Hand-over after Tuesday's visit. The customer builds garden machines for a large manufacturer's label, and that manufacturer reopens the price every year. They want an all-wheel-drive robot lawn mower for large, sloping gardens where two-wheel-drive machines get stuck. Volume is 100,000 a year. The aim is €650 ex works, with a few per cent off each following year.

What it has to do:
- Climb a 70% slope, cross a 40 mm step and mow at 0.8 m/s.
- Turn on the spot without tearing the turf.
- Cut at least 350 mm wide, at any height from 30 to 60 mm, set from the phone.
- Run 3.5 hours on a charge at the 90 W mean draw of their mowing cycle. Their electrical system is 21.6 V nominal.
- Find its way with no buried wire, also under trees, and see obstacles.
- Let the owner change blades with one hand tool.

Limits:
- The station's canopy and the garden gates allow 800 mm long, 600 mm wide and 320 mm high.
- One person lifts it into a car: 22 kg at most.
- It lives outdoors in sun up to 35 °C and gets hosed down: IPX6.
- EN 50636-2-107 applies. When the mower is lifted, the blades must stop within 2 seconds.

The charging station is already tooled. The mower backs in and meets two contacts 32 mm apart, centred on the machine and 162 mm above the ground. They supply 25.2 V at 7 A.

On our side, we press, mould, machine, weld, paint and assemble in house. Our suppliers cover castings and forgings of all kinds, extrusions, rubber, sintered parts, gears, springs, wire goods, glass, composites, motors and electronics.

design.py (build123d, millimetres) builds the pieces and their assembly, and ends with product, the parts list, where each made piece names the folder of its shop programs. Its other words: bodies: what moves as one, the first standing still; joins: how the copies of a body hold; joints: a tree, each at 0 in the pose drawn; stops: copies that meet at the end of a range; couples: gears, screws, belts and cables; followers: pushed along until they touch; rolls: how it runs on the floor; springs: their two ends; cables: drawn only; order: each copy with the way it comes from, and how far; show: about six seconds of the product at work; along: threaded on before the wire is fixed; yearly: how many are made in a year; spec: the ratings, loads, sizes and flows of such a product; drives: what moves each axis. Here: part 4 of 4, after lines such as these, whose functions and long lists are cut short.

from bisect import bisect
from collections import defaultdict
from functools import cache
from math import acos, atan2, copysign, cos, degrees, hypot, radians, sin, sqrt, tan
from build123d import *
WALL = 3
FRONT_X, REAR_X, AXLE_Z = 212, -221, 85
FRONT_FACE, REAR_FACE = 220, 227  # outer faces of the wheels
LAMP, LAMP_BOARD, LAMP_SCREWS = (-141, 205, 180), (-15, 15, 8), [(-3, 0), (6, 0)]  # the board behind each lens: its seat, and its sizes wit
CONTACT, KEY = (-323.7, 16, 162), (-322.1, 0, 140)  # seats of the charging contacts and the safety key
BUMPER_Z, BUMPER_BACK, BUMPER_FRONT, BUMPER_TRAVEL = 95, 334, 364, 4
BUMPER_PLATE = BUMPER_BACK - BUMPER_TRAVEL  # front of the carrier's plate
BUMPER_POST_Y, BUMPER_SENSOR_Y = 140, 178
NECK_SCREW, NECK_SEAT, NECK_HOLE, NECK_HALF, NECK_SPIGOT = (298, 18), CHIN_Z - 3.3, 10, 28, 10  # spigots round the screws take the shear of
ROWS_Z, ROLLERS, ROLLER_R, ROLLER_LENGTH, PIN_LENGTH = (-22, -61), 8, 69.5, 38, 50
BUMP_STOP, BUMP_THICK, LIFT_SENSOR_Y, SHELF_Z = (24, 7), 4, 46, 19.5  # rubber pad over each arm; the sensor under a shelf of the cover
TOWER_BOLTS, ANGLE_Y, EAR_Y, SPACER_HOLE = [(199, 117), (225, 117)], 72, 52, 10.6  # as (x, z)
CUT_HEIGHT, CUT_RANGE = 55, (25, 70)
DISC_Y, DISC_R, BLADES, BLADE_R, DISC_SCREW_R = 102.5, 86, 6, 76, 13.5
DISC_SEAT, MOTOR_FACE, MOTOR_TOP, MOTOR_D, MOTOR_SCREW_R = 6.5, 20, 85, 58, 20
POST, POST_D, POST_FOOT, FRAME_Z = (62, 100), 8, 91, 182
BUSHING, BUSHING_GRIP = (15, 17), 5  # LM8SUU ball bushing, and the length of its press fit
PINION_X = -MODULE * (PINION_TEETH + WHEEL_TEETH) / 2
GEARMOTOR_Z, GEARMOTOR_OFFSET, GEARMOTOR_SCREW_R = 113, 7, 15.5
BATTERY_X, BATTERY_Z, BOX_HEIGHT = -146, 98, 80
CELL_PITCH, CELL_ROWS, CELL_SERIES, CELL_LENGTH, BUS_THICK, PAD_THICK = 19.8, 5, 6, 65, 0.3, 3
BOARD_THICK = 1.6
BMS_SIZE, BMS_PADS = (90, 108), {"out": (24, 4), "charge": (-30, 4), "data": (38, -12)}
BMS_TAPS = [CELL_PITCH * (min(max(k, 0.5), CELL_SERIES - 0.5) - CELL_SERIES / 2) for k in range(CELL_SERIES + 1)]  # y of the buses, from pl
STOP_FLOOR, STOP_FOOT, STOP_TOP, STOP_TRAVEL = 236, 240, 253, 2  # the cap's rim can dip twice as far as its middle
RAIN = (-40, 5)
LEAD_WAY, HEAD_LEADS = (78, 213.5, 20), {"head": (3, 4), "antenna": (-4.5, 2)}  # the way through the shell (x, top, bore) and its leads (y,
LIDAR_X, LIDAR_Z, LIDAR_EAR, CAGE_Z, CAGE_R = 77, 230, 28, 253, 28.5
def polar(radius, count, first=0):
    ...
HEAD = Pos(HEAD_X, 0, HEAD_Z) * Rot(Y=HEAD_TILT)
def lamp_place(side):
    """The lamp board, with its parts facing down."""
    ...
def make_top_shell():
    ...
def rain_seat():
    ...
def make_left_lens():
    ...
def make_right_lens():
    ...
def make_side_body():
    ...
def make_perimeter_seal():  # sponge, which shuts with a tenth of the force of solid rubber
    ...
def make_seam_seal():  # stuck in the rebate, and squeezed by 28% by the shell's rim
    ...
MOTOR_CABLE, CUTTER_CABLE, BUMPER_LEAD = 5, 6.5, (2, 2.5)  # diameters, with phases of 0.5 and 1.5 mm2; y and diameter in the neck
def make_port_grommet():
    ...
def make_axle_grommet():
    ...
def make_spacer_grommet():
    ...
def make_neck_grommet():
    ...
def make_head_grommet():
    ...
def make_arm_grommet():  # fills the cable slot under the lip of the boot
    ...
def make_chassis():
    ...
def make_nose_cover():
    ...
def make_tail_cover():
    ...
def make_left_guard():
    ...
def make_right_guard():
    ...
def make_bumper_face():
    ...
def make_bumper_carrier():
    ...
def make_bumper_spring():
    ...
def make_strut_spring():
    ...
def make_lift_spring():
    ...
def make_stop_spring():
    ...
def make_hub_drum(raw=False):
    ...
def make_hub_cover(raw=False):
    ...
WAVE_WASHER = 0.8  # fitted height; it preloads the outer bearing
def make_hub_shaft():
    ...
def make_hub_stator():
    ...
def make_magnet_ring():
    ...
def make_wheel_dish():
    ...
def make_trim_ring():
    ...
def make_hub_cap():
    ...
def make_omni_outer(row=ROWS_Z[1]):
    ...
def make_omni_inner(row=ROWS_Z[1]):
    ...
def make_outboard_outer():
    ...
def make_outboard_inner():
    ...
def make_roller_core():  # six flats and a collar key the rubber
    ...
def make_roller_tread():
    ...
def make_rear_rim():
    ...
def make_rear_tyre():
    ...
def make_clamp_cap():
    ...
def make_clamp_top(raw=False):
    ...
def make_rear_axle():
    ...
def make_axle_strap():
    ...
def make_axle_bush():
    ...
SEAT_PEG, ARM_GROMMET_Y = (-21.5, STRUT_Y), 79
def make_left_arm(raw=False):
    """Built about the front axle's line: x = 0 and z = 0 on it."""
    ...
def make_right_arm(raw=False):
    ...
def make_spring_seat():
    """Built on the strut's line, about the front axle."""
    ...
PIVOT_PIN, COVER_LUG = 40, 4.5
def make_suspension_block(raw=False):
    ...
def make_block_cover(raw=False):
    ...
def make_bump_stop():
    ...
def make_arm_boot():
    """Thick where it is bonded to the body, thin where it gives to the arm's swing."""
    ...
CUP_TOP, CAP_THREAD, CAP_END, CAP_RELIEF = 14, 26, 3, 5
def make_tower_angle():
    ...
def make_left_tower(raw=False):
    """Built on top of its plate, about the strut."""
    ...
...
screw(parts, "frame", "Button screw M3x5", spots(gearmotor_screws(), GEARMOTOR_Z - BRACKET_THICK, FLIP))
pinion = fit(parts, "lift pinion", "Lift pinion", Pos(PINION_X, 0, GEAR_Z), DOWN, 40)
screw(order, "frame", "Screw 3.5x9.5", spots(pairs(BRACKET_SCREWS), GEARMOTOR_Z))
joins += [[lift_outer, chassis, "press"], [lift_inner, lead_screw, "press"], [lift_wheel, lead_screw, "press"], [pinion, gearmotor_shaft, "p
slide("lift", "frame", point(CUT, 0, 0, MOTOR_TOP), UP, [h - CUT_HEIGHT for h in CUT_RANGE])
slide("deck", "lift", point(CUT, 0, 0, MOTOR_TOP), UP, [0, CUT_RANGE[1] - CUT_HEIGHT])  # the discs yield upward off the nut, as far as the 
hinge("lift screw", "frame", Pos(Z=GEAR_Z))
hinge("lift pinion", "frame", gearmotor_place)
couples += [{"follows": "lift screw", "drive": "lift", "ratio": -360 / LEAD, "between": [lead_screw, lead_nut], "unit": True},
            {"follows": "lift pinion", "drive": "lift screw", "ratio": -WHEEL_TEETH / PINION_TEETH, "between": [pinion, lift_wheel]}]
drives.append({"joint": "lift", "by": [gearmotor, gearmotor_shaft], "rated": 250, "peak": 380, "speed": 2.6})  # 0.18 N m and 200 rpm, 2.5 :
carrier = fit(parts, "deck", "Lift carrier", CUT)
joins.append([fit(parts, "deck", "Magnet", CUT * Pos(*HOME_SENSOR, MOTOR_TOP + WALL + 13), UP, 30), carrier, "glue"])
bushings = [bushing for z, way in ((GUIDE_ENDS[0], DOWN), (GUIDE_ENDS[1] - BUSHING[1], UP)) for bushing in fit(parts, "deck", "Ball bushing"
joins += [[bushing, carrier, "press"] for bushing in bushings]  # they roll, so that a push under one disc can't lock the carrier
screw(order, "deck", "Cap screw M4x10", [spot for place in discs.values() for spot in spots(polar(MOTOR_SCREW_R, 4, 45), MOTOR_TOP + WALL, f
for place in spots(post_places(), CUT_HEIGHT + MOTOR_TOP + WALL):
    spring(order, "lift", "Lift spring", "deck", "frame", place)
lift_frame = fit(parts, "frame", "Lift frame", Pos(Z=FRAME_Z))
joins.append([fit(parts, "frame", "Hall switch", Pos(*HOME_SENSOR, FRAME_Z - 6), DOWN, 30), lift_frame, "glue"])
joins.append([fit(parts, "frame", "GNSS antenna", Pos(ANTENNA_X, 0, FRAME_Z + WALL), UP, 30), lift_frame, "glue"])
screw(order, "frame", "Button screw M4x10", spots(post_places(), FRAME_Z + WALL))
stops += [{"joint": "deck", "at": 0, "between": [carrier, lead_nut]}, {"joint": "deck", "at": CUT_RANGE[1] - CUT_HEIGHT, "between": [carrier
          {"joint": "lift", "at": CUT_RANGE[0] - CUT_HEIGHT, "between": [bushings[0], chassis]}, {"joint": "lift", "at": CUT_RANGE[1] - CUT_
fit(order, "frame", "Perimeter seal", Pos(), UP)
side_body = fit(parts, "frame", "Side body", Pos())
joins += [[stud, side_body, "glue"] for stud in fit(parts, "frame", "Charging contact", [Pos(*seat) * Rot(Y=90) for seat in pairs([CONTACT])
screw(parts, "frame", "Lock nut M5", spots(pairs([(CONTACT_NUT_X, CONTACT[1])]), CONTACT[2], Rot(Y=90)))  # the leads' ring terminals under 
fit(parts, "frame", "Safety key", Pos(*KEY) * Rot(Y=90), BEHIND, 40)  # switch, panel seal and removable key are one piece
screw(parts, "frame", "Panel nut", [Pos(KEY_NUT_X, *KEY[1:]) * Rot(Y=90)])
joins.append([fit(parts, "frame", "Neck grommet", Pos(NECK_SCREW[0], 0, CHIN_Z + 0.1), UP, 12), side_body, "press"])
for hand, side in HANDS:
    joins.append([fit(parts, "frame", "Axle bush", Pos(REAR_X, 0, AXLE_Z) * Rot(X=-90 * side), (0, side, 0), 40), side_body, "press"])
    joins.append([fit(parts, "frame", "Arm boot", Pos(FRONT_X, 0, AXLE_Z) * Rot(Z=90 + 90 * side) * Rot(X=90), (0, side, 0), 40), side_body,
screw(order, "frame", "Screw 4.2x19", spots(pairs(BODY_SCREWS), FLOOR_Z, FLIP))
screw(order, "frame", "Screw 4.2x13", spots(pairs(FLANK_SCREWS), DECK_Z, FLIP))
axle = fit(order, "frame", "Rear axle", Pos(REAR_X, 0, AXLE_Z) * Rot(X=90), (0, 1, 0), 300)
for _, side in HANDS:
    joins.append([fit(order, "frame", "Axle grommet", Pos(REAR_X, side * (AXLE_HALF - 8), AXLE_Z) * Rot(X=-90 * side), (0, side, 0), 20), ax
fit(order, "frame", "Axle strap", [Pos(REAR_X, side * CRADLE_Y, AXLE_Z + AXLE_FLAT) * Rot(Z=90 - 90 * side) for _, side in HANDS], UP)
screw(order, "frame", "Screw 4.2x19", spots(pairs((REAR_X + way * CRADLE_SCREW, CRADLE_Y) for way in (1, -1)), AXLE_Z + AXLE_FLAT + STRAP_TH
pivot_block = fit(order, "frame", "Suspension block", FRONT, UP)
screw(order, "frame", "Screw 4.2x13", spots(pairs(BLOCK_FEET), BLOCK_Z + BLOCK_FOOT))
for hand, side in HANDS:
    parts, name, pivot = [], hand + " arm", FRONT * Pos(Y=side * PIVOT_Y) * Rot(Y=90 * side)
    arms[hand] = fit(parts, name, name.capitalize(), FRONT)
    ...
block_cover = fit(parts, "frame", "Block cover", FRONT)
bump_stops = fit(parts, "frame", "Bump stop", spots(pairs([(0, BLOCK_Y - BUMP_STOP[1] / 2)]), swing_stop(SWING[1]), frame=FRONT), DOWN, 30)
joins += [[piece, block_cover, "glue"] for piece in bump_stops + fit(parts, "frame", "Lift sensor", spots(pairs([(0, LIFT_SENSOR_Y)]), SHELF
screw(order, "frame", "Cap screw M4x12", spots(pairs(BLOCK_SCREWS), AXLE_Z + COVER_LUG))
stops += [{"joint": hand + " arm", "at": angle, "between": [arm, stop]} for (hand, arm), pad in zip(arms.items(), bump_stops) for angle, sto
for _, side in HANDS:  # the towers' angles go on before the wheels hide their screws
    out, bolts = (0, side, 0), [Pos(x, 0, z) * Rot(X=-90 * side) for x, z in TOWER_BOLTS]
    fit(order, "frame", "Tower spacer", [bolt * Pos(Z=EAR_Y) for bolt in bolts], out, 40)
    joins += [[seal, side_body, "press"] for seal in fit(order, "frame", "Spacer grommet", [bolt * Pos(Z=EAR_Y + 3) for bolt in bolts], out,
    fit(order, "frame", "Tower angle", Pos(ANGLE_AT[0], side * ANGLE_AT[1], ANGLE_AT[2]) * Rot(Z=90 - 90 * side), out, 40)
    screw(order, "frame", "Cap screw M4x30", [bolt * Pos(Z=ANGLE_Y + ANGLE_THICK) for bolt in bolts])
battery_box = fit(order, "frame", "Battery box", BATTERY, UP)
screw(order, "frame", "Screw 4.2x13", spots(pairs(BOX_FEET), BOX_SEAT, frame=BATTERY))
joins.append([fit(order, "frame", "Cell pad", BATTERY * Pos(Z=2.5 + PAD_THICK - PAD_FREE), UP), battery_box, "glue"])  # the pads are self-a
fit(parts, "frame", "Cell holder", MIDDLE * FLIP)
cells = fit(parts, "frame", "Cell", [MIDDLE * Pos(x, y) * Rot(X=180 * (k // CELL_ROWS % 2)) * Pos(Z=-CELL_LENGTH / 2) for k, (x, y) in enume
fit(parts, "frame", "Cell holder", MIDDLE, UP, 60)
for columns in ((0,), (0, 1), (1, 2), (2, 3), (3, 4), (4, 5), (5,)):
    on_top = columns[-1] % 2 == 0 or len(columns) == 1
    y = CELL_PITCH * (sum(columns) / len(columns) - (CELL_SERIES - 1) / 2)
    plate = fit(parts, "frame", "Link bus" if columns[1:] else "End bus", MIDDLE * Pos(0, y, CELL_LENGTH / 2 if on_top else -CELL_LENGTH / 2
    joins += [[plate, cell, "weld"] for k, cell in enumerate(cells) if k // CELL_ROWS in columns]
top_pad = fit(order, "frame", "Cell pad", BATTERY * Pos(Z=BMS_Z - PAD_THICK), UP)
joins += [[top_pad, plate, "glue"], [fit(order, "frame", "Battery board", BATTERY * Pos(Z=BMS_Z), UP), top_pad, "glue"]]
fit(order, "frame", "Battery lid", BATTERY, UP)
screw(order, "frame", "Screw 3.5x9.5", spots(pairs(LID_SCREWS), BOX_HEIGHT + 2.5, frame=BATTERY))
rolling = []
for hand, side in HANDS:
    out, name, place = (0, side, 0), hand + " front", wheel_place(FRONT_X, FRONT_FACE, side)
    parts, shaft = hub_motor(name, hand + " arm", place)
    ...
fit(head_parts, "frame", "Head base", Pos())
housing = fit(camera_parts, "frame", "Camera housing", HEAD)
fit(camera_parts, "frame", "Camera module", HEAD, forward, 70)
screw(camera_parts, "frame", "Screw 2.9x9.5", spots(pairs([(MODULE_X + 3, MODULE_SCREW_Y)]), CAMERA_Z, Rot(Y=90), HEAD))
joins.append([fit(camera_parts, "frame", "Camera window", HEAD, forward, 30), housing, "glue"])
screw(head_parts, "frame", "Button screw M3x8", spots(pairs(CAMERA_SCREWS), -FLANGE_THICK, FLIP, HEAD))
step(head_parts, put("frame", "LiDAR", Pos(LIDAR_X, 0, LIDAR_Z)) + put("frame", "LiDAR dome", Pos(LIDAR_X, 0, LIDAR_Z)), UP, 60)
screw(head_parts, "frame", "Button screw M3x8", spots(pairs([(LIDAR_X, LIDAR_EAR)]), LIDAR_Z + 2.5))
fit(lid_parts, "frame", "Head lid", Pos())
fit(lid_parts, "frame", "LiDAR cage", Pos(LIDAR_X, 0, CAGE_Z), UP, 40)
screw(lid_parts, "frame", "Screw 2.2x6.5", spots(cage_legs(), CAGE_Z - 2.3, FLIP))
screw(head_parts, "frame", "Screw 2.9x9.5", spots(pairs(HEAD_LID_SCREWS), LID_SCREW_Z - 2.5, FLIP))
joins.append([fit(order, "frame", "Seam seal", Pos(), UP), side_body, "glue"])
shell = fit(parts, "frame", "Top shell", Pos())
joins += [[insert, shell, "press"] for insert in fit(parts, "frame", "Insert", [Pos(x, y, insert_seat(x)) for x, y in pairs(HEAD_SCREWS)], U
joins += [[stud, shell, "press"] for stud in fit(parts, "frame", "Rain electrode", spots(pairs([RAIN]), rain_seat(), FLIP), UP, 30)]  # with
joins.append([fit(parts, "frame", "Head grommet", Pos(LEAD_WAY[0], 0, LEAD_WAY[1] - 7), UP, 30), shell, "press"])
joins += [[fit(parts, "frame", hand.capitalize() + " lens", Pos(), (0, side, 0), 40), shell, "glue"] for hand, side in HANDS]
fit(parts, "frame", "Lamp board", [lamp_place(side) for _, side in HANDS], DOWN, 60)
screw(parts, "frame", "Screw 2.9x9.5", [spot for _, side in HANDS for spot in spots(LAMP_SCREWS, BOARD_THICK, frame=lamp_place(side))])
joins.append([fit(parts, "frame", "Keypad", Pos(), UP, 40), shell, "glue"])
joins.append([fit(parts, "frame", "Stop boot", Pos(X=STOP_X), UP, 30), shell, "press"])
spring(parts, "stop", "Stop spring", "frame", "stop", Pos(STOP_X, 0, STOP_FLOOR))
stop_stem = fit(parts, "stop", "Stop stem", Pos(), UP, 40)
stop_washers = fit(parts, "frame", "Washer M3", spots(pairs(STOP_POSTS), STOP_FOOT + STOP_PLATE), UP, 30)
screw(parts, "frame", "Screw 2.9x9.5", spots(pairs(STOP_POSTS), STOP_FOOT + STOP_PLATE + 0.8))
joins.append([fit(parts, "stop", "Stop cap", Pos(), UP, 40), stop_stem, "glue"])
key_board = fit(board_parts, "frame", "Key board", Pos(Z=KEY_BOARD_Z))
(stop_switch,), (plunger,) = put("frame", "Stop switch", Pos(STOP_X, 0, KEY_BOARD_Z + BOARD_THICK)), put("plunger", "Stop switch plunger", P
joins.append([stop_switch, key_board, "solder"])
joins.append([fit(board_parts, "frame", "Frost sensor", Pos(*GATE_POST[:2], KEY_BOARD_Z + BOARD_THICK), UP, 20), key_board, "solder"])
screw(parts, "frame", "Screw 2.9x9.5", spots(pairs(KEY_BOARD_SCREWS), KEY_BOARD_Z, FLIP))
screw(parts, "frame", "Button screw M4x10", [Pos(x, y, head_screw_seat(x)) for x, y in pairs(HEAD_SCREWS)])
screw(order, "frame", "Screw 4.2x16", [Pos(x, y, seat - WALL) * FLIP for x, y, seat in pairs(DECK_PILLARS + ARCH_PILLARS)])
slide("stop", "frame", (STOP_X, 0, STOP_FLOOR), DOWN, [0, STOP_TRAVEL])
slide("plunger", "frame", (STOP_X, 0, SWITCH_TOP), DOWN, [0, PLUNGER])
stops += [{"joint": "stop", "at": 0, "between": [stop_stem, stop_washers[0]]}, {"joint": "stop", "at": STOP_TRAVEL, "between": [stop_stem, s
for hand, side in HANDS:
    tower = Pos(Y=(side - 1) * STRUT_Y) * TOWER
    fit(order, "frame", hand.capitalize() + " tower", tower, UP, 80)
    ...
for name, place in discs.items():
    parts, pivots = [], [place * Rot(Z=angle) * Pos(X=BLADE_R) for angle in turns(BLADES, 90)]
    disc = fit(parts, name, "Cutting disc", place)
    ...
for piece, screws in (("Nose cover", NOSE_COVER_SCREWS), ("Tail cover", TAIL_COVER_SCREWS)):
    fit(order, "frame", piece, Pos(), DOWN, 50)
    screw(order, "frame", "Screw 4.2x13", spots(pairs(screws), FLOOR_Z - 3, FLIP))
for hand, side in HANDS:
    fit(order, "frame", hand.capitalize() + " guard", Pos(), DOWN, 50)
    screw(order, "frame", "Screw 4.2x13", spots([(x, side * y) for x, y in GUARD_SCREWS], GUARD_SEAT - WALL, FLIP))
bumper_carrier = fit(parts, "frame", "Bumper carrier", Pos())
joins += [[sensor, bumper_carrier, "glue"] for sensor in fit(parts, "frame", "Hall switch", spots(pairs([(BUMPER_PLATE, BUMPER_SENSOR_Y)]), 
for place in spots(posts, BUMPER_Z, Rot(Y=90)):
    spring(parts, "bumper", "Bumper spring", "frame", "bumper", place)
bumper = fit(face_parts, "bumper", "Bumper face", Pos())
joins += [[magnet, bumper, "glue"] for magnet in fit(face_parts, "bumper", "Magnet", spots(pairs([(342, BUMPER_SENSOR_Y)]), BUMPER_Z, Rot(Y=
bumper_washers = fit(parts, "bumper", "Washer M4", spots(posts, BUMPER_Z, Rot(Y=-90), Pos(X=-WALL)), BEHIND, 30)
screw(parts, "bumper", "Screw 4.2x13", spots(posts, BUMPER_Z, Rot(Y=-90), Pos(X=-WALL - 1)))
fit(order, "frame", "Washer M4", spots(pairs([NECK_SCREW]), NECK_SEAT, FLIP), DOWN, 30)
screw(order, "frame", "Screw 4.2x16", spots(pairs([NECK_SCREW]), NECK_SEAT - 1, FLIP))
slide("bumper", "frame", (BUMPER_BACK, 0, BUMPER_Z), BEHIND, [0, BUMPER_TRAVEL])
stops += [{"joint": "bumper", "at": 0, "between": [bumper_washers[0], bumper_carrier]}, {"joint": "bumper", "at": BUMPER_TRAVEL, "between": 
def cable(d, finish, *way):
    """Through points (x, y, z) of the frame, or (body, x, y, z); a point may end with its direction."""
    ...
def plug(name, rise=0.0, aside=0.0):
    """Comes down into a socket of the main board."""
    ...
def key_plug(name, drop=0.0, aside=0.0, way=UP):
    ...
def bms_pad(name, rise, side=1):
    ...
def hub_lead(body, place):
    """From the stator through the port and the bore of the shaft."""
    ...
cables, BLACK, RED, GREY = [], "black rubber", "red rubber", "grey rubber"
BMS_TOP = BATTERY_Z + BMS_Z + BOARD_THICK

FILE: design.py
for hand, s in HANDS:
    inward = (0, -s, 0)
    arm = hand + " arm"
    cable(MOTOR_CABLE, BLACK, *hub_lead(arm, wheel_place(FRONT_X, FRONT_FACE, s)), (arm, FRONT_X, (ARM_GROMMET_Y - 3) * s, AXLE_Z, inward), (arm, FRONT_X, 45 * s, AXLE_Z - 4, inward), (arm, FRONT_X, 29 * s, 96, (0, -0.1 * s, 1)),
          (FRONT_X, 28 * s, 105, UP), (FRONT_X - 24, 28 * s, 130), (160, 36 * s, 138), (128, 50 * s, 140), plug(hand + " front", 16), plug(hand + " front"))
    cable(2.5, GREY, (FRONT_X - 7, LIFT_SENSOR_Y * s, AXLE_Z + SHELF_Z - 3, BEHIND), (FRONT_X - 18, LIFT_SENSOR_Y * s, AXLE_Z + SHELF_Z - 3, BEHIND), (172, 41 * s, 114), (151, 35 * s, 126, BEHIND), plug(arm, 10), plug(arm))
    cable(MOTOR_CABLE, BLACK, *hub_lead("frame", wheel_place(REAR_X, REAR_FACE, s)), (REAR_X, 19 * s, AXLE_Z, inward), (REAR_X - 16, 3 * s, AXLE_Z, BEHIND), (REAR_X - 33, 6 * s, 102, UP), (REAR_X - 20, 26 * s, 122),
          (-212, 54 * s, 124), (-186, 68 * s, 124), (-150, 73 * s, 120), (-112, 90 * s, 110), (-82, 126 * s, 98), (-45, 156 * s, 93), (0, 165 * s, 92), (48, 153 * s, 92), (76, 120 * s, 93), (84, 100 * s, 102),
          (84, 87 * s, 122), (84, 69 * s, 137, inward), plug(hand + " rear", 14), plug(hand + " rear"))
    lead = "deck", 0, s * (DISC_Y + MOTOR_LEAD)
    cable(CUTTER_CABLE, BLACK, (*lead, CUT_HEIGHT + MOTOR_TOP + 5, UP), ("deck", 22, 128 * s, CUT_HEIGHT + MOTOR_TOP + 27, AHEAD), (62, 124 * s, 166), (86, 98 * s, 164, (0, -s, -0.1)), (70, 62 * s, 150), plug(hand + " disc", 16), plug(hand + " disc"))
    cable(3, GREY, (*point(lamp_place(s), LAMP_BOARD[0] + 3, 0, BOARD_THICK + 1.6), inward), (LAMP[0], 160 * s, 180), (LAMP[0], 90 * s, 200), (LAMP[0], 61 * s, 202, inward), key_plug(hand + " lamp", 9), key_plug(hand + " lamp"))
    hole = (BUMPER_SENSOR_Y - 32) * s, BUMPER_Z + 13
    cable(BUMPER_LEAD[1], GREY, (BUMPER_PLATE + 3, (BUMPER_SENSOR_Y - 5) * s, BUMPER_Z, inward), (338, 163 * s, 102), (339, 154 * s, 108, inward), (BUMPER_PLATE, *hole, BEHIND), (BUMPER_PLATE - WALL, *hole, BEHIND), (318, 137 * s, 108, inward), (318, 66 * s, 104),
          (316, 42 * s, 82), (310, 25 * s, 72.5), (302, 8 * s, 75), (NECK_SCREW[0], BUMPER_LEAD[0] * s, 87, UP), (NECK_SCREW[0], BUMPER_LEAD[0] * s, 98, UP), (286, 10 * s, 110), (267, 14 * s, 112), (FRONT_X, 14 * s, 112), (165, 18 * s, 120), (144, 21 * s, 126), plug(hand + " bumper", 10), plug(hand + " bumper"))
    colour = BLACK if s > 0 else RED
    cable(4, colour, bms_pad("out", 2, s), (-92, 4 * s, BMS_TOP + 3.5, AHEAD), (-72, -10 + 4 * s, 188), (-52, -27 + 2.5 * s, 195), (-10, -28 + 2.5 * s, 195), (24, -14 + 3 * s, 190), plug("battery", 55, 3.6 * s), plug("battery", 0, 3.6 * s))
    cable(2.5, colour, (CONTACT[0] + STUD[-1][1], CONTACT[1] * s, CONTACT[2], AHEAD), (-284, 10 * s, 164), (-204, 4 * s, BMS_TOP + 3.5, AHEAD), bms_pad("charge", 1.3, s))
    cable(1.2, GREY, (RAIN[0], RAIN[1] * s, rain_seat() - ELECTRODE[-1][1], DOWN), (-52, 4 * s, 214), (-78, 2 * s, 207), key_plug("rain", 7, s), key_plug("rain", 0, s))
for k, y in enumerate(BMS_TAPS):  # straps from the two end buses, and sense wires from the link buses, to the battery board
    end = k in (0, CELL_SERIES)
    x, z, d = BATTERY_X + BMS_SIZE[0] / 2, BATTERY_Z + CELL_Z + (CELL_LENGTH if k % 2 == 0 else 0), 0.5 if end else 0.8
    loop = (BMS_TOP - z) / 2 if k % 2 == 0 else 3
    cable(d, "nickel" if end else GREY, (x - 0.5, y, z + d / 2, AHEAD), (x + loop, y, z + loop + d / 2, UP), *([(x + loop, y, BMS_TOP - loop, UP)] if k % 2 else []), (x - 0.5, y, BMS_TOP + d / 2, BEHIND), (x - 3, y, BMS_TOP + d / 2, BEHIND))
cable(3, GREY, bms_pad("data", 2), (-92, -11, BMS_TOP + 3.5, AHEAD), (-73, -22, 188), (-52, -36, 194), (-8, -37, 194), (26, -28, 188), plug("pack", 55), plug("pack"))
cable(4, GREY, key_plug("panel", way=DOWN), key_plug("panel", 8, way=DOWN), (-91, -68, 198), (-90, -136, 174), (-62, -166, 162, AHEAD), (-34, -145, 182), (-22, -100, 198), (0, -60, 202), (28, -36, 199), plug("panel", 62), plug("panel"))
cable(3, GREY, (KEY[0] + 20, 0, KEY[2], AHEAD), (-262, 0, 158), (-230, 0, 186), (-196, -12, 193), (-110, -40, 192), (-52, -45, 194), (28, -43, 194, AHEAD), plug("key", 77), plug("key"))
cable(3.5, GREY, (PINION_X - GEARMOTOR_OFFSET - 11, 7.5, GEARMOTOR_Z + 60, (0, 1, 0)), (-40, 24, 177), (-20, 25, FRAME_Z - 2.5, AHEAD), (18, 24, FRAME_Z - 2.5, AHEAD), plug("lift", 45), plug("lift"))
cable(2.5, GREY, (HOME_SENSOR[0] + 7, HOME_SENSOR[1], FRAME_Z - 3, AHEAD), (19, HOME_SENSOR[1], FRAME_Z - 3, AHEAD), plug("home", 50), plug("home"))
back = axis(HEAD * Rot(Y=-90))
through = {name: [(LEAD_WAY[0], y, LEAD_WAY[1] - drop, DOWN) for drop in (0, 7)] for name, (y, _) in HEAD_LEADS.items()}
cable(HEAD_LEADS["head"][1], BLACK, (*point(HEAD, 14, 0, 13), back), (*point(HEAD, -3, 0, 13), back), (90, 1, 224.5, BEHIND), *through["head"], (98, 4, 184), (150, 5, 168), (202, 5, 152), (218, 4, 136, DOWN), (202, 2, 121, BEHIND), (176, 0, 132), (156, 0, 138, BEHIND), plug("head", 17), plug("head"))
cable(2.5, BLACK, (*point(HEAD, 14, 8, 12), back), (*point(HEAD, 0, 8, 12), back), (88, 8, 220), (LIDAR_X, 8, LIDAR_Z, UP))
cable(HEAD_LEADS["antenna"][1], BLACK, (*point(HEAD, 14, -8, 12), back), (*point(HEAD, -3, -8, 12), back), *through["antenna"], (68, -3, 197, BEHIND), (40, 20, 199), (22, 62, 198), (0, 80, 197, BEHIND), (-16, 62, 197), (0, 32, 196), (1, 18, 194),
      (ANTENNA_X + 17.5, 11, FRAME_Z + WALL + 6, BEHIND))


if __name__ == "__main__":
    assembly = Compound(children=[
        *[place * make_top_shell() for place in at["Top shell"]],  # Top shell
        *[place * make_left_lens() for place in at["Left lens"]],  # Left lens
        *[place * make_right_lens() for place in at["Right lens"]],  # Right lens
        *[place * make_side_body() for place in at["Side body"]],  # Side body
        *[place * make_chassis() for place in at["Chassis"]],  # Chassis
        *[place * make_perimeter_seal() for place in at["Perimeter seal"]],  # Perimeter seal
        *[place * make_nose_cover() for place in at["Nose cover"]],  # Nose cover
        *[place * make_tail_cover() for place in at["Tail cover"]],  # Tail cover
        *[place * make_left_guard() for place in at["Left guard"]],  # Left guard
        *[place * make_right_guard() for place in at["Right guard"]],  # Right guard
        *[place * make_bumper_face() for place in at["Bumper face"]],  # Bumper face
        *[place * make_bumper_carrier() for place in at["Bumper carrier"]],  # Bumper carrier
        *[place * make_bumper_spring() for place in at["Bumper spring"]],  # Bumper spring
        *[place * make_hub_shaft() for place in at["Hub shaft"]],  # Hub shaft
        *[place * make_hub_drum() for place in at["Hub drum"]],  # Hub drum
        *[place * make_hub_cover() for place in at["Hub cover"]],  # Hub cover
        *[place * make_wheel_dish() for place in at["Wheel dish"]],  # Wheel dish
        *[place * make_trim_ring() for place in at["Trim ring"]],  # Trim ring
        *[place * make_hub_cap() for place in at["Hub cap"]],  # Hub cap
        *[place * make_omni_outer() for place in at["Outer omni carrier"]],  # Outer omni carrier
        *[place * make_omni_inner() for place in at["Inner omni carrier"]],  # Inner omni carrier
        *[place * make_outboard_outer() for place in at["Outer outboard carrier"]],  # Outer outboard carrier
        *[place * make_outboard_inner() for place in at["Inner outboard carrier"]],  # Inner outboard carrier
        *[place * make_roller_core() for place in at["Roller core"]],  # Roller core
        *[place * make_roller_tread() for place in at["Roller tread"]],  # Roller tread
        *[place * make_rear_rim() for place in at["Rear rim"]],  # Rear rim
        *[place * make_rear_tyre() for place in at["Rear tyre"]],  # Rear tyre
        *[place * make_clamp_cap() for place in at["Clamp cap"]],  # Clamp cap
        *[place * make_clamp_top() for place in at["Clamp top"]],  # Clamp top
        *[place * make_rear_axle() for place in at["Rear axle"]],  # Rear axle
        *[place * make_axle_strap() for place in at["Axle strap"]],  # Axle strap
        *[place * make_axle_bush() for place in at["Axle bush"]],  # Axle bush
        *[place * make_left_arm() for place in at["Left arm"]],  # Left arm
        *[place * make_right_arm() for place in at["Right arm"]],  # Right arm
        *[place * make_spring_seat() for place in at["Spring seat"]],  # Spring seat
        *[place * make_suspension_block() for place in at["Suspension block"]],  # Suspension block
        *[place * make_block_cover() for place in at["Block cover"]],  # Block cover
        *[place * make_bump_stop() for place in at["Bump stop"]],  # Bump stop
        *[place * make_arm_boot() for place in at["Arm boot"]],  # Arm boot
        *[place * make_tower_angle() for place in at["Tower angle"]],  # Tower angle
        *[place * make_left_tower() for place in at["Left tower"]],  # Left tower
        *[place * make_right_tower() for place in at["Right tower"]],  # Right tower
        *[place * make_tower_cap() for place in at["Tower cap"]],  # Tower cap
        *[place * make_strut_spring() for place in at["Strut spring"]],  # Strut spring
        *[place * make_left_winglet() for place in at["Left winglet"]],  # Left winglet
        *[place * make_right_winglet() for place in at["Right winglet"]],  # Right winglet
        *[place * make_left_fender() for place in at["Left fender"]],  # Left fender
        *[place * make_right_fender() for place in at["Right fender"]],  # Right fender
        *[place * make_cutting_disc() for place in at["Cutting disc"]],  # Cutting disc
        *[place * make_blade() for place in at["Blade"]],  # Blade
        *[place * make_blade_screw() for place in at["Blade screw"]],  # Blade screw
        *[place * make_disc_hub() for place in at["Disc hub"]],  # Disc hub
        *[place * make_diaphragm() for place in at["Diaphragm"]],  # Diaphragm
        *[place * make_clamp_ring() for place in at["Clamp ring"]],  # Clamp ring
        *[place * make_lift_carrier() for place in at["Lift carrier"]],  # Lift carrier
        *[place * make_lift_post() for place in at["Lift post"]],  # Lift post
        *[place * make_lift_spring() for place in at["Lift spring"]],  # Lift spring
        *[place * make_lift_frame() for place in at["Lift frame"]],  # Lift frame
        *[place * make_lift_wheel() for place in at["Lift wheel"]],  # Lift wheel
        *[place * make_lift_pinion() for place in at["Lift pinion"]],  # Lift pinion
        *[place * make_gearmotor_bracket() for place in at["Gearmotor bracket"]],  # Gearmotor bracket
        *[place * make_battery_box() for place in at["Battery box"]],  # Battery box
        *[place * make_battery_lid() for place in at["Battery lid"]],  # Battery lid
        *[place * make_cell_holder() for place in at["Cell holder"]],  # Cell holder
        *[place * make_link_bus() for place in at["Link bus"]],  # Link bus
        *[place * make_end_bus() for place in at["End bus"]],  # End bus
        *[place * make_cell_pad() for place in at["Cell pad"]],  # Cell pad
        *[place * make_main_board() for place in at["Main board"]],  # Main board
        *[place * make_key_board() for place in at["Key board"]],  # Key board
        *[place * make_lamp_board() for place in at["Lamp board"]],  # Lamp board
        *[place * make_battery_board() for place in at["Battery board"]],  # Battery board
        *[place * make_stop_cap() for place in at["Stop cap"]],  # Stop cap
        *[place * make_stop_spring() for place in at["Stop spring"]],  # Stop spring
        *[place * make_stop_stem() for place in at["Stop stem"]],  # Stop stem
        *[place * make_stop_boot() for place in at["Stop boot"]],  # Stop boot
        *[place * make_port_grommet() for place in at["Port grommet"]],  # Port grommet
        *[place * make_axle_grommet() for place in at["Axle grommet"]],  # Axle grommet
        *[place * make_arm_grommet() for place in at["Arm grommet"]],  # Arm grommet
        *[place * make_spacer_grommet() for place in at["Spacer grommet"]],  # Spacer grommet
        *[place * make_neck_grommet() for place in at["Neck grommet"]],  # Neck grommet
        *[place * make_head_grommet() for place in at["Head grommet"]],  # Head grommet
        *[place * make_keypad() for place in at["Keypad"]],  # Keypad
        *[place * make_charging_contact() for place in at["Charging contact"]],  # Charging contact
        *[place * make_rain_electrode() for place in at["Rain electrode"]],  # Rain electrode
        *[place * make_head_base() for place in at["Head base"]],  # Head base
        *[place * make_camera_housing() for place in at["Camera housing"]],  # Camera housing
        *[place * make_camera_window() for place in at["Camera window"]],  # Camera window
        *[place * make_head_lid() for place in at["Head lid"]],  # Head lid
        *[place * make_lidar_cage() for place in at["LiDAR cage"]],  # LiDAR cage
        *[place * make_hub_stator() for place in at["Hub stator"]],  # Hub stator
        *[place * make_magnet_ring() for place in at["Magnet ring"]],  # Magnet ring
        *[place * make_inner_ring() for place in at["Hub bearing inner ring"]],  # Hub bearing inner ring
        *[place * make_outer_ring() for place in at["Hub bearing outer ring"]],  # Hub bearing outer ring
        *[place * sleeve(15.3, 20, WAVE_WASHER) for place in at["Wave washer"]],  # Wave washer
        *[place * make_shaft_seal() for place in at["Shaft seal"]],  # Shaft seal
        *[place * make_o_ring() for place in at["Hub O-ring"]],  # Hub O-ring
        *[place * sleeve(0, 4, PIN_LENGTH) for place in at["Roller pin"]],  # Roller pin
        *[place * sleeve(0, 8, PIVOT_PIN) for place in at["Pivot pin"]],  # Pivot pin
        *[place * sleeve(8.06, 10.05, 25) for place in at["Pivot bush"]],  # Pivot bush
        *[place * sleeve(4.3, 8, ANGLE_Y - EAR_Y) for place in at["Tower spacer"]],  # Tower spacer
        *[place * make_cutting_motor() for place in at["Cutting motor"]],  # Cutting motor
        *[place * make_cutting_shaft() for place in at["Cutting motor shaft"]],  # Cutting motor shaft
        *[place * sleeve(1.8, HUB_PIN, HUB_PIN_LENGTH) for place in at["Spring pin"]],  # Spring pin
        *[place * sleeve(POST_D + 0.04, *BUSHING) for place in at["Ball bushing"]],  # Ball bushing
        *[place * make_lead_screw() for place in at["Lead screw"]],  # Lead screw
        *[place * make_lead_nut() for place in at["Lead nut"]],  # Lead nut

        *[place * sleeve(6, 10.2, 6) for place in at["Lift bearing inner ring"]],  # Lift bearing inner ring
        *[place * sleeve(10.4, 19, 6) for place in at["Lift bearing outer ring"]],  # Lift bearing outer ring
        *[place * make_gearmotor() for place in at["Gearmotor"]],  # Gearmotor
        *[place * make_gearmotor_shaft() for place in at["Gearmotor shaft"]],  # Gearmotor shaft
        *[place * make_cell() for place in at["Cell"]],  # Cell
        *[place * make_hall_switch() for place in at["Hall switch"]],  # Hall switch
        *[place * make_hall_switch() for place in at["Lift sensor"]],  # Lift sensor
        *[place * sleeve(0, 6, 3) for place in at["Magnet"]],  # Magnet
        *[place * make_stop_switch() for place in at["Stop switch"]],  # Stop switch
        *[place * sleeve(0, 2, 3.5) for place in at["Stop switch plunger"]],  # Stop switch plunger
        *[place * sleeve(0, *FROST_SENSOR) for place in at["Frost sensor"]],  # Frost sensor
        *[place * make_key_socket() for place in at["Safety key"]],  # Safety key
        *[place * make_gnss_antenna() for place in at["GNSS antenna"]],  # GNSS antenna
        *[place * make_camera_module() for place in at["Camera module"]],  # Camera module
        *[place * make_lidar() for place in at["LiDAR"]],  # LiDAR
        *[place * make_lidar_dome() for place in at["LiDAR dome"]],  # LiDAR dome
        *[place * make_insert() for place in at["Insert"]],  # Insert
        *[place * make_lock_nut() for place in at["Lock nut M5"]],  # Lock nut M5
        *[place * nut(12, 14, 2.5) for place in at["Panel nut"]],  # Panel nut
        *[place * make_seam_seal() for place in at["Seam seal"]],  # Seam seal
        *[place * sleeve(0, 12.7, 0.4) for place in at["Breather"]],  # Breather
        *[place * sleeve(61.7, 62.9, 4) for place in at["Bead clamp"]],  # Bead clamp
        *[place * sleeve(4.3, 12, 1) for place in at["Washer M4"]],  # Washer M4
        *[place * sleeve(3.2, 9, 0.8) for place in at["Washer M3"]],  # Washer M3
        *[place * tapping_screw(2.2, 6.5) for place in at["Screw 2.2x6.5"]],  # Screw 2.2x6.5
        *[place * tapping_screw(2.9, 9.5) for place in at["Screw 2.9x9.5"]],  # Screw 2.9x9.5
        *[place * tapping_screw(3.5, 9.5) for place in at["Screw 3.5x9.5"]],  # Screw 3.5x9.5
        *[place * tapping_screw(4.2, 13) for place in at["Screw 4.2x13"]],  # Screw 4.2x13
        *[place * tapping_screw(4.2, 16) for place in at["Screw 4.2x16"]],  # Screw 4.2x16
        *[place * tapping_screw(4.2, 19) for place in at["Screw 4.2x19"]],  # Screw 4.2x19
        *[place * cap_screw(3, 10) for place in at["Cap screw M3x10"]],  # Cap screw M3x10
        *[place * cap_screw(3, 12) for place in at["Cap screw M3x12"]],  # Cap screw M3x12
        *[place * cap_screw(4, 10) for place in at["Cap screw M4x10"]],  # Cap screw M4x10
        *[place * cap_screw(4, 12) for place in at["Cap screw M4x12"]],  # Cap screw M4x12
        *[place * cap_screw(4, 30) for place in at["Cap screw M4x30"]],  # Cap screw M4x30
        *[place * button_screw(3, 5) for place in at["Button screw M3x5"]],  # Button screw M3x5
        *[place * button_screw(3, 8) for place in at["Button screw M3x8"]],  # Button screw M3x8
        *[place * button_screw(4, 8) for place in at["Button screw M4x8"]],  # Button screw M4x8
        *[place * button_screw(4, 10) for place in at["Button screw M4x10"]],  # Button screw M4x10
    ])


def made(folder, material, finish, **more):
    return {"folder": folder, "material": material, "finish": finish, **more}


def unit(name, material, finish, grams, **more):
    return {"bought": name, "material": material, "finish": finish, "grams": grams, **more}


def stainless(name, finish="stainless steel"):
    return {"bought": name, "material": "stainless steel", "finish": finish}


def outer_thread(d, pitch, z0, z1):
    return [{"male": True, "d": d, "pitch": pitch, "from": [0, 0, z0], "to": [0, 0, z1]}]


def tapped_holes(d, pitch, places, z0, z1):
    return [{"male": False, "d": d, "pitch": pitch, "from": xyz((x, y, z0)), "to": xyz((x, y, z1))} for x, y in places]


HUB_MOTOR = "frameless outrunner motor 90 x 37, 21.6 V, 4 N m, 6 A peak, Hall sensors"
HUB_STATOR, MAGNET_RING = unit(HUB_MOTOR, "steel", "copper", 845), unit(HUB_MOTOR, "steel", "nickel", 317)
CUTTER = "brushless motor 21.6 V 165 W 3000 rpm, sealed, two 608 bearings, Hall sensors"
LEAD_SCREW, GEARMOTOR = "lead screw Tr8 x 2 with acetal nut, machined ends", "spur gear motor 24 V with Hall encoder, 37 mm, three M3 threads, 200 rpm, 0.18 N m"
MICROSWITCH, LIDAR = "subminiature snap-action switch 12.8 x 5.8, three pins at 5.08, 30 V 0.1 A", "LiDAR 360 x 59 degrees, 12 V 6.5 W"
POST_THREADS = tapped_holes(4, 0.7, [(0, 0)], 0, POST_THREAD) + tapped_holes(4, 0.7, [(0, 0)], FRAME_Z - DECK_TOP, FRAME_Z - DECK_TOP - POST_THREAD)
CUP_THREAD = tapped_holes(CAP_THREAD, 1.5, [(0, 0)], CUP_TOP, 2)

product = {
    "name": "All-wheel-drive robot lawn mower",
    "yearly": 100000,
    "pieces": {
        "Top shell": made("top_shell", "ASA", "white plastic"),
        "Left lens": made("left_lens", "PC", "#b3161c plastic"),
        "Right lens": made("right_lens", "PC", "#b3161c plastic"),
        "Side body": made("side_body", "ASA", "#38383a plastic"),
        "Chassis": made("chassis", "PC-ABS", "#2e2e30 plastic"),
        "Nose cover": made("nose_cover", "PP-GF30", "#2e2e30 plastic"),
        "Tail cover": made("tail_cover", "PP-GF30", "#2e2e30 plastic"),
        "Left guard": made("left_guard", "PP", "#ee6a12 plastic"),
        "Right guard": made("right_guard", "PP", "#ee6a12 plastic"),
        "Bumper face": made("bumper_face", "ASA", "white plastic"),
        "Bumper carrier": made("bumper_carrier", "PC-ABS", "black plastic"),
        "Bumper spring": made("bumper_spring", "stainless steel 304", "stainless steel"),
        "Hub shaft": made("hub_shaft", "stainless steel 303", "stainless steel"),
        "Hub drum": made("hub_drum", "aluminium A380", "#2a2a2c paint"),
        "Hub cover": made("hub_cover", "aluminium A380", "#2a2a2c paint"),
        "Wheel dish": made("wheel_dish", "ASA", "black plastic"),
        "Trim ring": made("trim_ring", "ASA", "white plastic"),
        "Hub cap": made("hub_cap", "ASA", "#3c3c3e plastic"),
        "Outer omni carrier": made("omni_outer", "PA6-GF30", "#2e2e30 plastic"),
        "Inner omni carrier": made("omni_inner", "PA6-GF30", "#2e2e30 plastic"),
        "Outer outboard carrier": made("outboard_outer", "PA6-GF30", "#2e2e30 plastic"),
        "Inner outboard carrier": made("outboard_inner", "PA6-GF30", "#2e2e30 plastic"),
        "Roller core": made("roller_core", "PA6", "black plastic"),
        "Roller tread": made("roller_tread", "rubber EPDM", "black rubber"),
        "Rear rim": made("rear_rim", "PA6-GF30", "black plastic"),
        "Rear tyre": made("rear_tyre", "rubber EPDM", "black rubber"),
        "Clamp cap": made("clamp_cap", "aluminium A380", "#3a3a3c paint"),
        "Clamp top": made("clamp_top", "aluminium A380", "#3a3a3c paint"),
        "Rear axle": made("rear_axle", "aluminium 6061-T6", "aluminium"),
        "Axle strap": made("axle_strap", "galvanised steel DX51D", "zinc steel"),
        "Axle bush": made("axle_bush", "rubber EPDM", "black rubber"),
        "Left arm": made("left_arm", "aluminium A380", "#3a3a3c paint"),
        "Right arm": made("right_arm", "aluminium A380", "#3a3a3c paint"),
        "Spring seat": made("spring_seat", "rubber EPDM", "black rubber"),
        "Suspension block": made("suspension_block", "aluminium A380", "aluminium"),
        "Block cover": made("block_cover", "aluminium A380", "aluminium"),
        "Bump stop": made("bump_stop", "rubber EPDM", "black rubber"),
        "Arm boot": made("arm_boot", "rubber EPDM", "black rubber"),
        "Tower angle": made("tower_angle", "galvanised steel DX51D", "zinc steel"),
        "Left tower": made("left_tower", "aluminium A380", "#a9abae paint", threads=CUP_THREAD),
        "Right tower": made("right_tower", "aluminium A380", "#a9abae paint", threads=CUP_THREAD),
        "Tower cap": made("tower_cap", "aluminium A380", "#b4b6b9 paint", threads=outer_thread(CAP_THREAD, 1.5, CUP_TOP - CAP_RELIEF, CAP_END)),
        "Strut spring": made("strut_spring", "stainless steel 304", "stainless steel"),
        "Left winglet": made("left_winglet", "PC", "clear"),
        "Right winglet": made("right_winglet", "PC", "clear"),
        "Left fender": made("left_fender", "PC", "clear"),
        "Right fender": made("right_fender", "PC", "clear"),
        "Cutting disc": made("cutting_disc", "PA6-GF30", "#2e2e30 plastic"),
        "Blade": made("blade", "stainless steel 420", "stainless steel"),
        "Blade screw": made("blade_screw", "stainless steel 304", "stainless steel", threads=outer_thread(4, 0.7, BLADE_SCREW[-4][1], BLADE_SCREW[-1][1])),
        "Disc hub": made("disc_hub", "aluminium 6061-T6", "aluminium"),
        "Diaphragm": made("diaphragm", "rubber EPDM", "black rubber"),
        "Clamp ring": made("clamp_ring", "galvanised steel DX51D", "zinc steel"),
        "Lift carrier": made("lift_carrier", "PA6-GF30", "grey plastic"),
        "Lift spring": made("lift_spring", "stainless steel 304", "stainless steel"),
        "Lift frame": made("lift_frame", "PA6-GF30", "black plastic"),
        "Lift wheel": made("lift_wheel", "acetal (POM)", "white plastic"),
        "Lift pinion": made("lift_pinion", "PA6", "black plastic"),
        "Gearmotor bracket": made("gearmotor_bracket", "galvanised steel DX51D", "zinc steel"),
        "Battery box": made("battery_box", "PC-ABS V0", "black plastic"),
        "Battery lid": made("battery_lid", "PC-ABS V0", "black plastic"),
        "Cell holder": made("cell_holder", "PC-ABS V0", "black plastic"),
        "Link bus": made("link_bus", "steel DC01", "nickel"),
        "End bus": made("end_bus", "steel DC01", "nickel"),
        "Cell pad": made("cell_pad", "foam", "black foam"),
        "Main board": made("main_board", "FR4", "black"),
        "Key board": made("key_board", "FR4", "green"),
        "Lamp board": made("lamp_board", "FR4", "white"),
        "Battery board": made("battery_board", "FR4", "green"),
        "Stop cap": made("stop_cap", "PC", "#8f1519 plastic"),
        "Stop spring": made("stop_spring", "stainless steel 304", "stainless steel"),
        "Stop stem": made("stop_stem", "PC", "#8f1519 plastic"),
        "Stop boot": made("stop_boot", "silicone", "grey rubber"),
        "Port grommet": made("port_grommet", "rubber EPDM", "black rubber"),
        "Axle grommet": made("axle_grommet", "rubber EPDM", "black rubber"),
        "Arm grommet": made("arm_grommet", "rubber EPDM", "black rubber"),
        "Spacer grommet": made("spacer_grommet", "rubber EPDM", "black rubber"),
        "Neck grommet": made("neck_grommet", "rubber EPDM", "black rubber"),
        "Head grommet": made("head_grommet", "rubber EPDM", "black rubber"),
        "Keypad": made("keypad", "TPU", "#cfd0d2 plastic"),
        "Charging contact": made("charging_contact", "brass C260", "nickel", threads=outer_thread(5, 0.8, 1.2, STUD[-1][1])),
        "Rain electrode": made("rain_electrode", "stainless steel 304", "stainless steel"),
        "Head base": made("head_base", "aluminium A380", "#9a9c9f paint"),
        "Camera housing": made("camera_housing", "aluminium A380", "#77797c paint"),
        "Camera window": made("camera_window", "PC", "black plastic"),
        "Head lid": made("head_lid", "ASA", "white plastic"),
        "LiDAR cage": made("lidar_cage", "aluminium A380", "#a9abae paint"),
        "Hub stator": HUB_STATOR,
        "Magnet ring": MAGNET_RING,
        "Hub bearing inner ring": unit("ball bearing 6002-2RS", "steel", "steel", 10),
        "Hub bearing outer ring": unit("ball bearing 6002-2RS", "steel", "steel", 20),
        "Wave washer": unit("wave spring washer 15.3 x 20, free height 1.6", "spring steel", "blackened steel", 0.3),
        "Shaft seal": unit("rotary shaft seal 15 x 26 x 7, type A, nbr", "rubber", "black rubber", 5.5),
        "Hub O-ring": {"bought": "ORING 86x2"},
        "Roller pin": stainless("ISO2338 4x50"),
        "Pivot pin": stainless("ISO2338 8x40"),
        "Pivot bush": unit("plain polymer bush 8 x 10 x 25", "acetal (POM)", "white plastic", 1),
        "Tower spacer": unit("spacer sleeve 4.3 x 8 x 20", "aluminium", "aluminium", 2),
        "Cutting motor": unit(CUTTER, "aluminium", "aluminium", 570, threads=tapped_holes(4, 0.7, polar(MOTOR_SCREW_R, 4, 45), MOTOR_TOP, MOTOR_TOP - 8)),
        "Cutting motor shaft": unit(CUTTER, "steel", "steel", 31),
        "Spring pin": unit("slotted spring pin ISO 8752 3 x 16", "stainless steel", "stainless steel", 0.5),
        "Lift post": unit("hardened linear shaft 8 h6 x 93, both ends tapped M4", "steel", "steel", 34, threads=POST_THREADS),
        "Ball bushing": unit("linear ball bearing LM8SUU, 8 x 15 x 17", "steel", "steel", 11),
        "Lead screw": unit(LEAD_SCREW, "stainless steel", "stainless steel", 35),
        "Lead nut": unit(LEAD_SCREW, "acetal (POM)", "white plastic", 4),
        "Lift bearing inner ring": unit("ball bearing 626-2RS", "steel", "steel", 2),
        "Lift bearing outer ring": unit("ball bearing 626-2RS", "steel", "steel", 6),
        "Gearmotor": unit(GEARMOTOR, "steel", "zinc steel", 165, threads=tapped_holes(3, 0.5, [(x - PINION_X, y) for x, y in gearmotor_screws()], 0, 3.5)),
        "Gearmotor shaft": unit(GEARMOTOR, "steel", "steel", 7),
        "Cell": {"bought": "lithium-ion cell 18650, 3.6 V 3 Ah, steel can", "material": "steel", "finish": "#2fa84a paint", "grams": 46},
        "Hall switch": unit("sealed Hall switch 5 V, 50 mT, with lead", "PBT", "black plastic", 3),
        "Lift sensor": unit("sealed linear Hall sensor 3.3 V, range 160 mT, with lead", "PBT", "black plastic", 3),
        "Magnet": {"bought": "MAGNET 6x3"},
        "Stop switch": unit(MICROSWITCH, "PBT", "black plastic", 0.6),
        "Stop switch plunger": unit(MICROSWITCH, "PBT", "red plastic", 0.02),
        "Frost sensor": unit("thermistor 10 kilohm, 2.4 mm bead on stiff sleeved leads", "PBT", "black plastic", 0.2),
        "Safety key": unit("sealed safety key switch 24 V 1 A, M12 x 1, with key and panel seal", "PBT", "black plastic", 9, threads=outer_thread(12, 1, 0, 12)),
        "GNSS antenna": unit("active RTK GNSS patch antenna 3.3 V on a 40 mm ground plane", "ceramic", "#c9b79c plastic", 45),
        "Camera module": unit("stereo camera module, two 1080p cameras, 10 TOPS computer, radios and night light, 12 V 8 W", "aluminium", "#18181a paint", 85),
        "LiDAR": unit(LIDAR, "aluminium", "#8b8d90 paint", 130),
        "LiDAR dome": unit(LIDAR, "glass", "#1f5f8f plastic", 35),
        "Insert": {"bought": "INSERT M4x6"},
        "Lock nut M5": stainless("ISO7040 M5"),
        "Panel nut": unit("panel nut M12 x 1, 14 across flats", "brass", "nickel", 1.2, threads=tapped_holes(12, 1, [(0, 0)], 0, 2.5)),
        "Seam seal": unit("self-adhesive silicone sponge strip 1.6 x 2.5, ends bonded", "foam", "grey foam", 3),
        "Perimeter seal": unit("silicone sponge cord 3 x 3, ends bonded", "foam", "grey foam", 6),
        "Breather": unit("vent patch 12.7 mm, membrane on a self-adhesive polyester ring", "PET", "white plastic", 0.05),
        "Bead clamp": unit("stepless low-profile band clamp 62 x 4", "stainless steel", "stainless steel", 4),
        "Washer M4": unit("large washer ISO 7093 M4", "stainless steel", "stainless steel", 0.8),
        "Washer M3": unit("large washer ISO 7093 M3", "stainless steel", "stainless steel", 0.35),
        "Screw 2.2x6.5": stainless("TAPPING 2.2x6.5"),
        "Screw 2.9x9.5": stainless("TAPPING 2.9x9.5"),
        "Screw 3.5x9.5": stainless("TAPPING 3.5x9.5"),
        "Screw 4.2x13": stainless("TAPPING 4.2x13"),
        "Screw 4.2x16": stainless("TAPPING 4.2x16"),
        "Screw 4.2x19": stainless("TAPPING 4.2x19"),
        "Cap screw M3x10": stainless("ISO4762 M3x10"),
        "Cap screw M3x12": stainless("ISO4762 M3x12", "blackened steel"),
        "Cap screw M4x10": stainless("ISO4762 M4x10"),
        "Cap screw M4x12": stainless("ISO4762 M4x12"),
        "Cap screw M4x30": stainless("ISO4762 M4x30"),
        "Button screw M3x5": stainless("ISO7380 M3x5"),
        "Button screw M3x8": stainless("ISO7380 M3x8"),
        "Button screw M4x8": stainless("ISO7380 M4x8"),
        "Button screw M4x10": stainless("ISO7380 M4x10"),
    },
    "bodies": dict(bodies), "joins": joins, "joints": joints, "stops": stops, "couples": couples, "springs": springs, "drives": drives, "cables": cables, "order": order,
    "followers": [{"joint": "plunger", "between": [plunger, stop_stem], "toward": -1}],
    "rolls": {"along": [1, 0, 0], "wheels": rolling},
    "show": [{"move": {"lift": CUT_RANGE[0] - CUT_HEIGHT}, "seconds": 1},
             {"move": {"roll": 500, "left disc": 2160, "right disc": -2160}, "seconds": 2.5, "steady": True},
             {"move": {"roll": 600, "left disc": 2880, "right disc": -2880, "bumper": BUMPER_TRAVEL}, "seconds": 0.7},
             {"move": {"roll": 0, "lift": CUT_RANGE[1] - CUT_HEIGHT, "bumper": 0}, "seconds": 2},
             {"move": {"stop": STOP_TRAVEL}, "seconds": 0.4}],
    "spec": {"size": [690, 533, 279], "grams": 19350, "volts": 21.6, "watts": 90, "run_hours": 3.5, "ip": 6},  # mean draw; IPX6
}
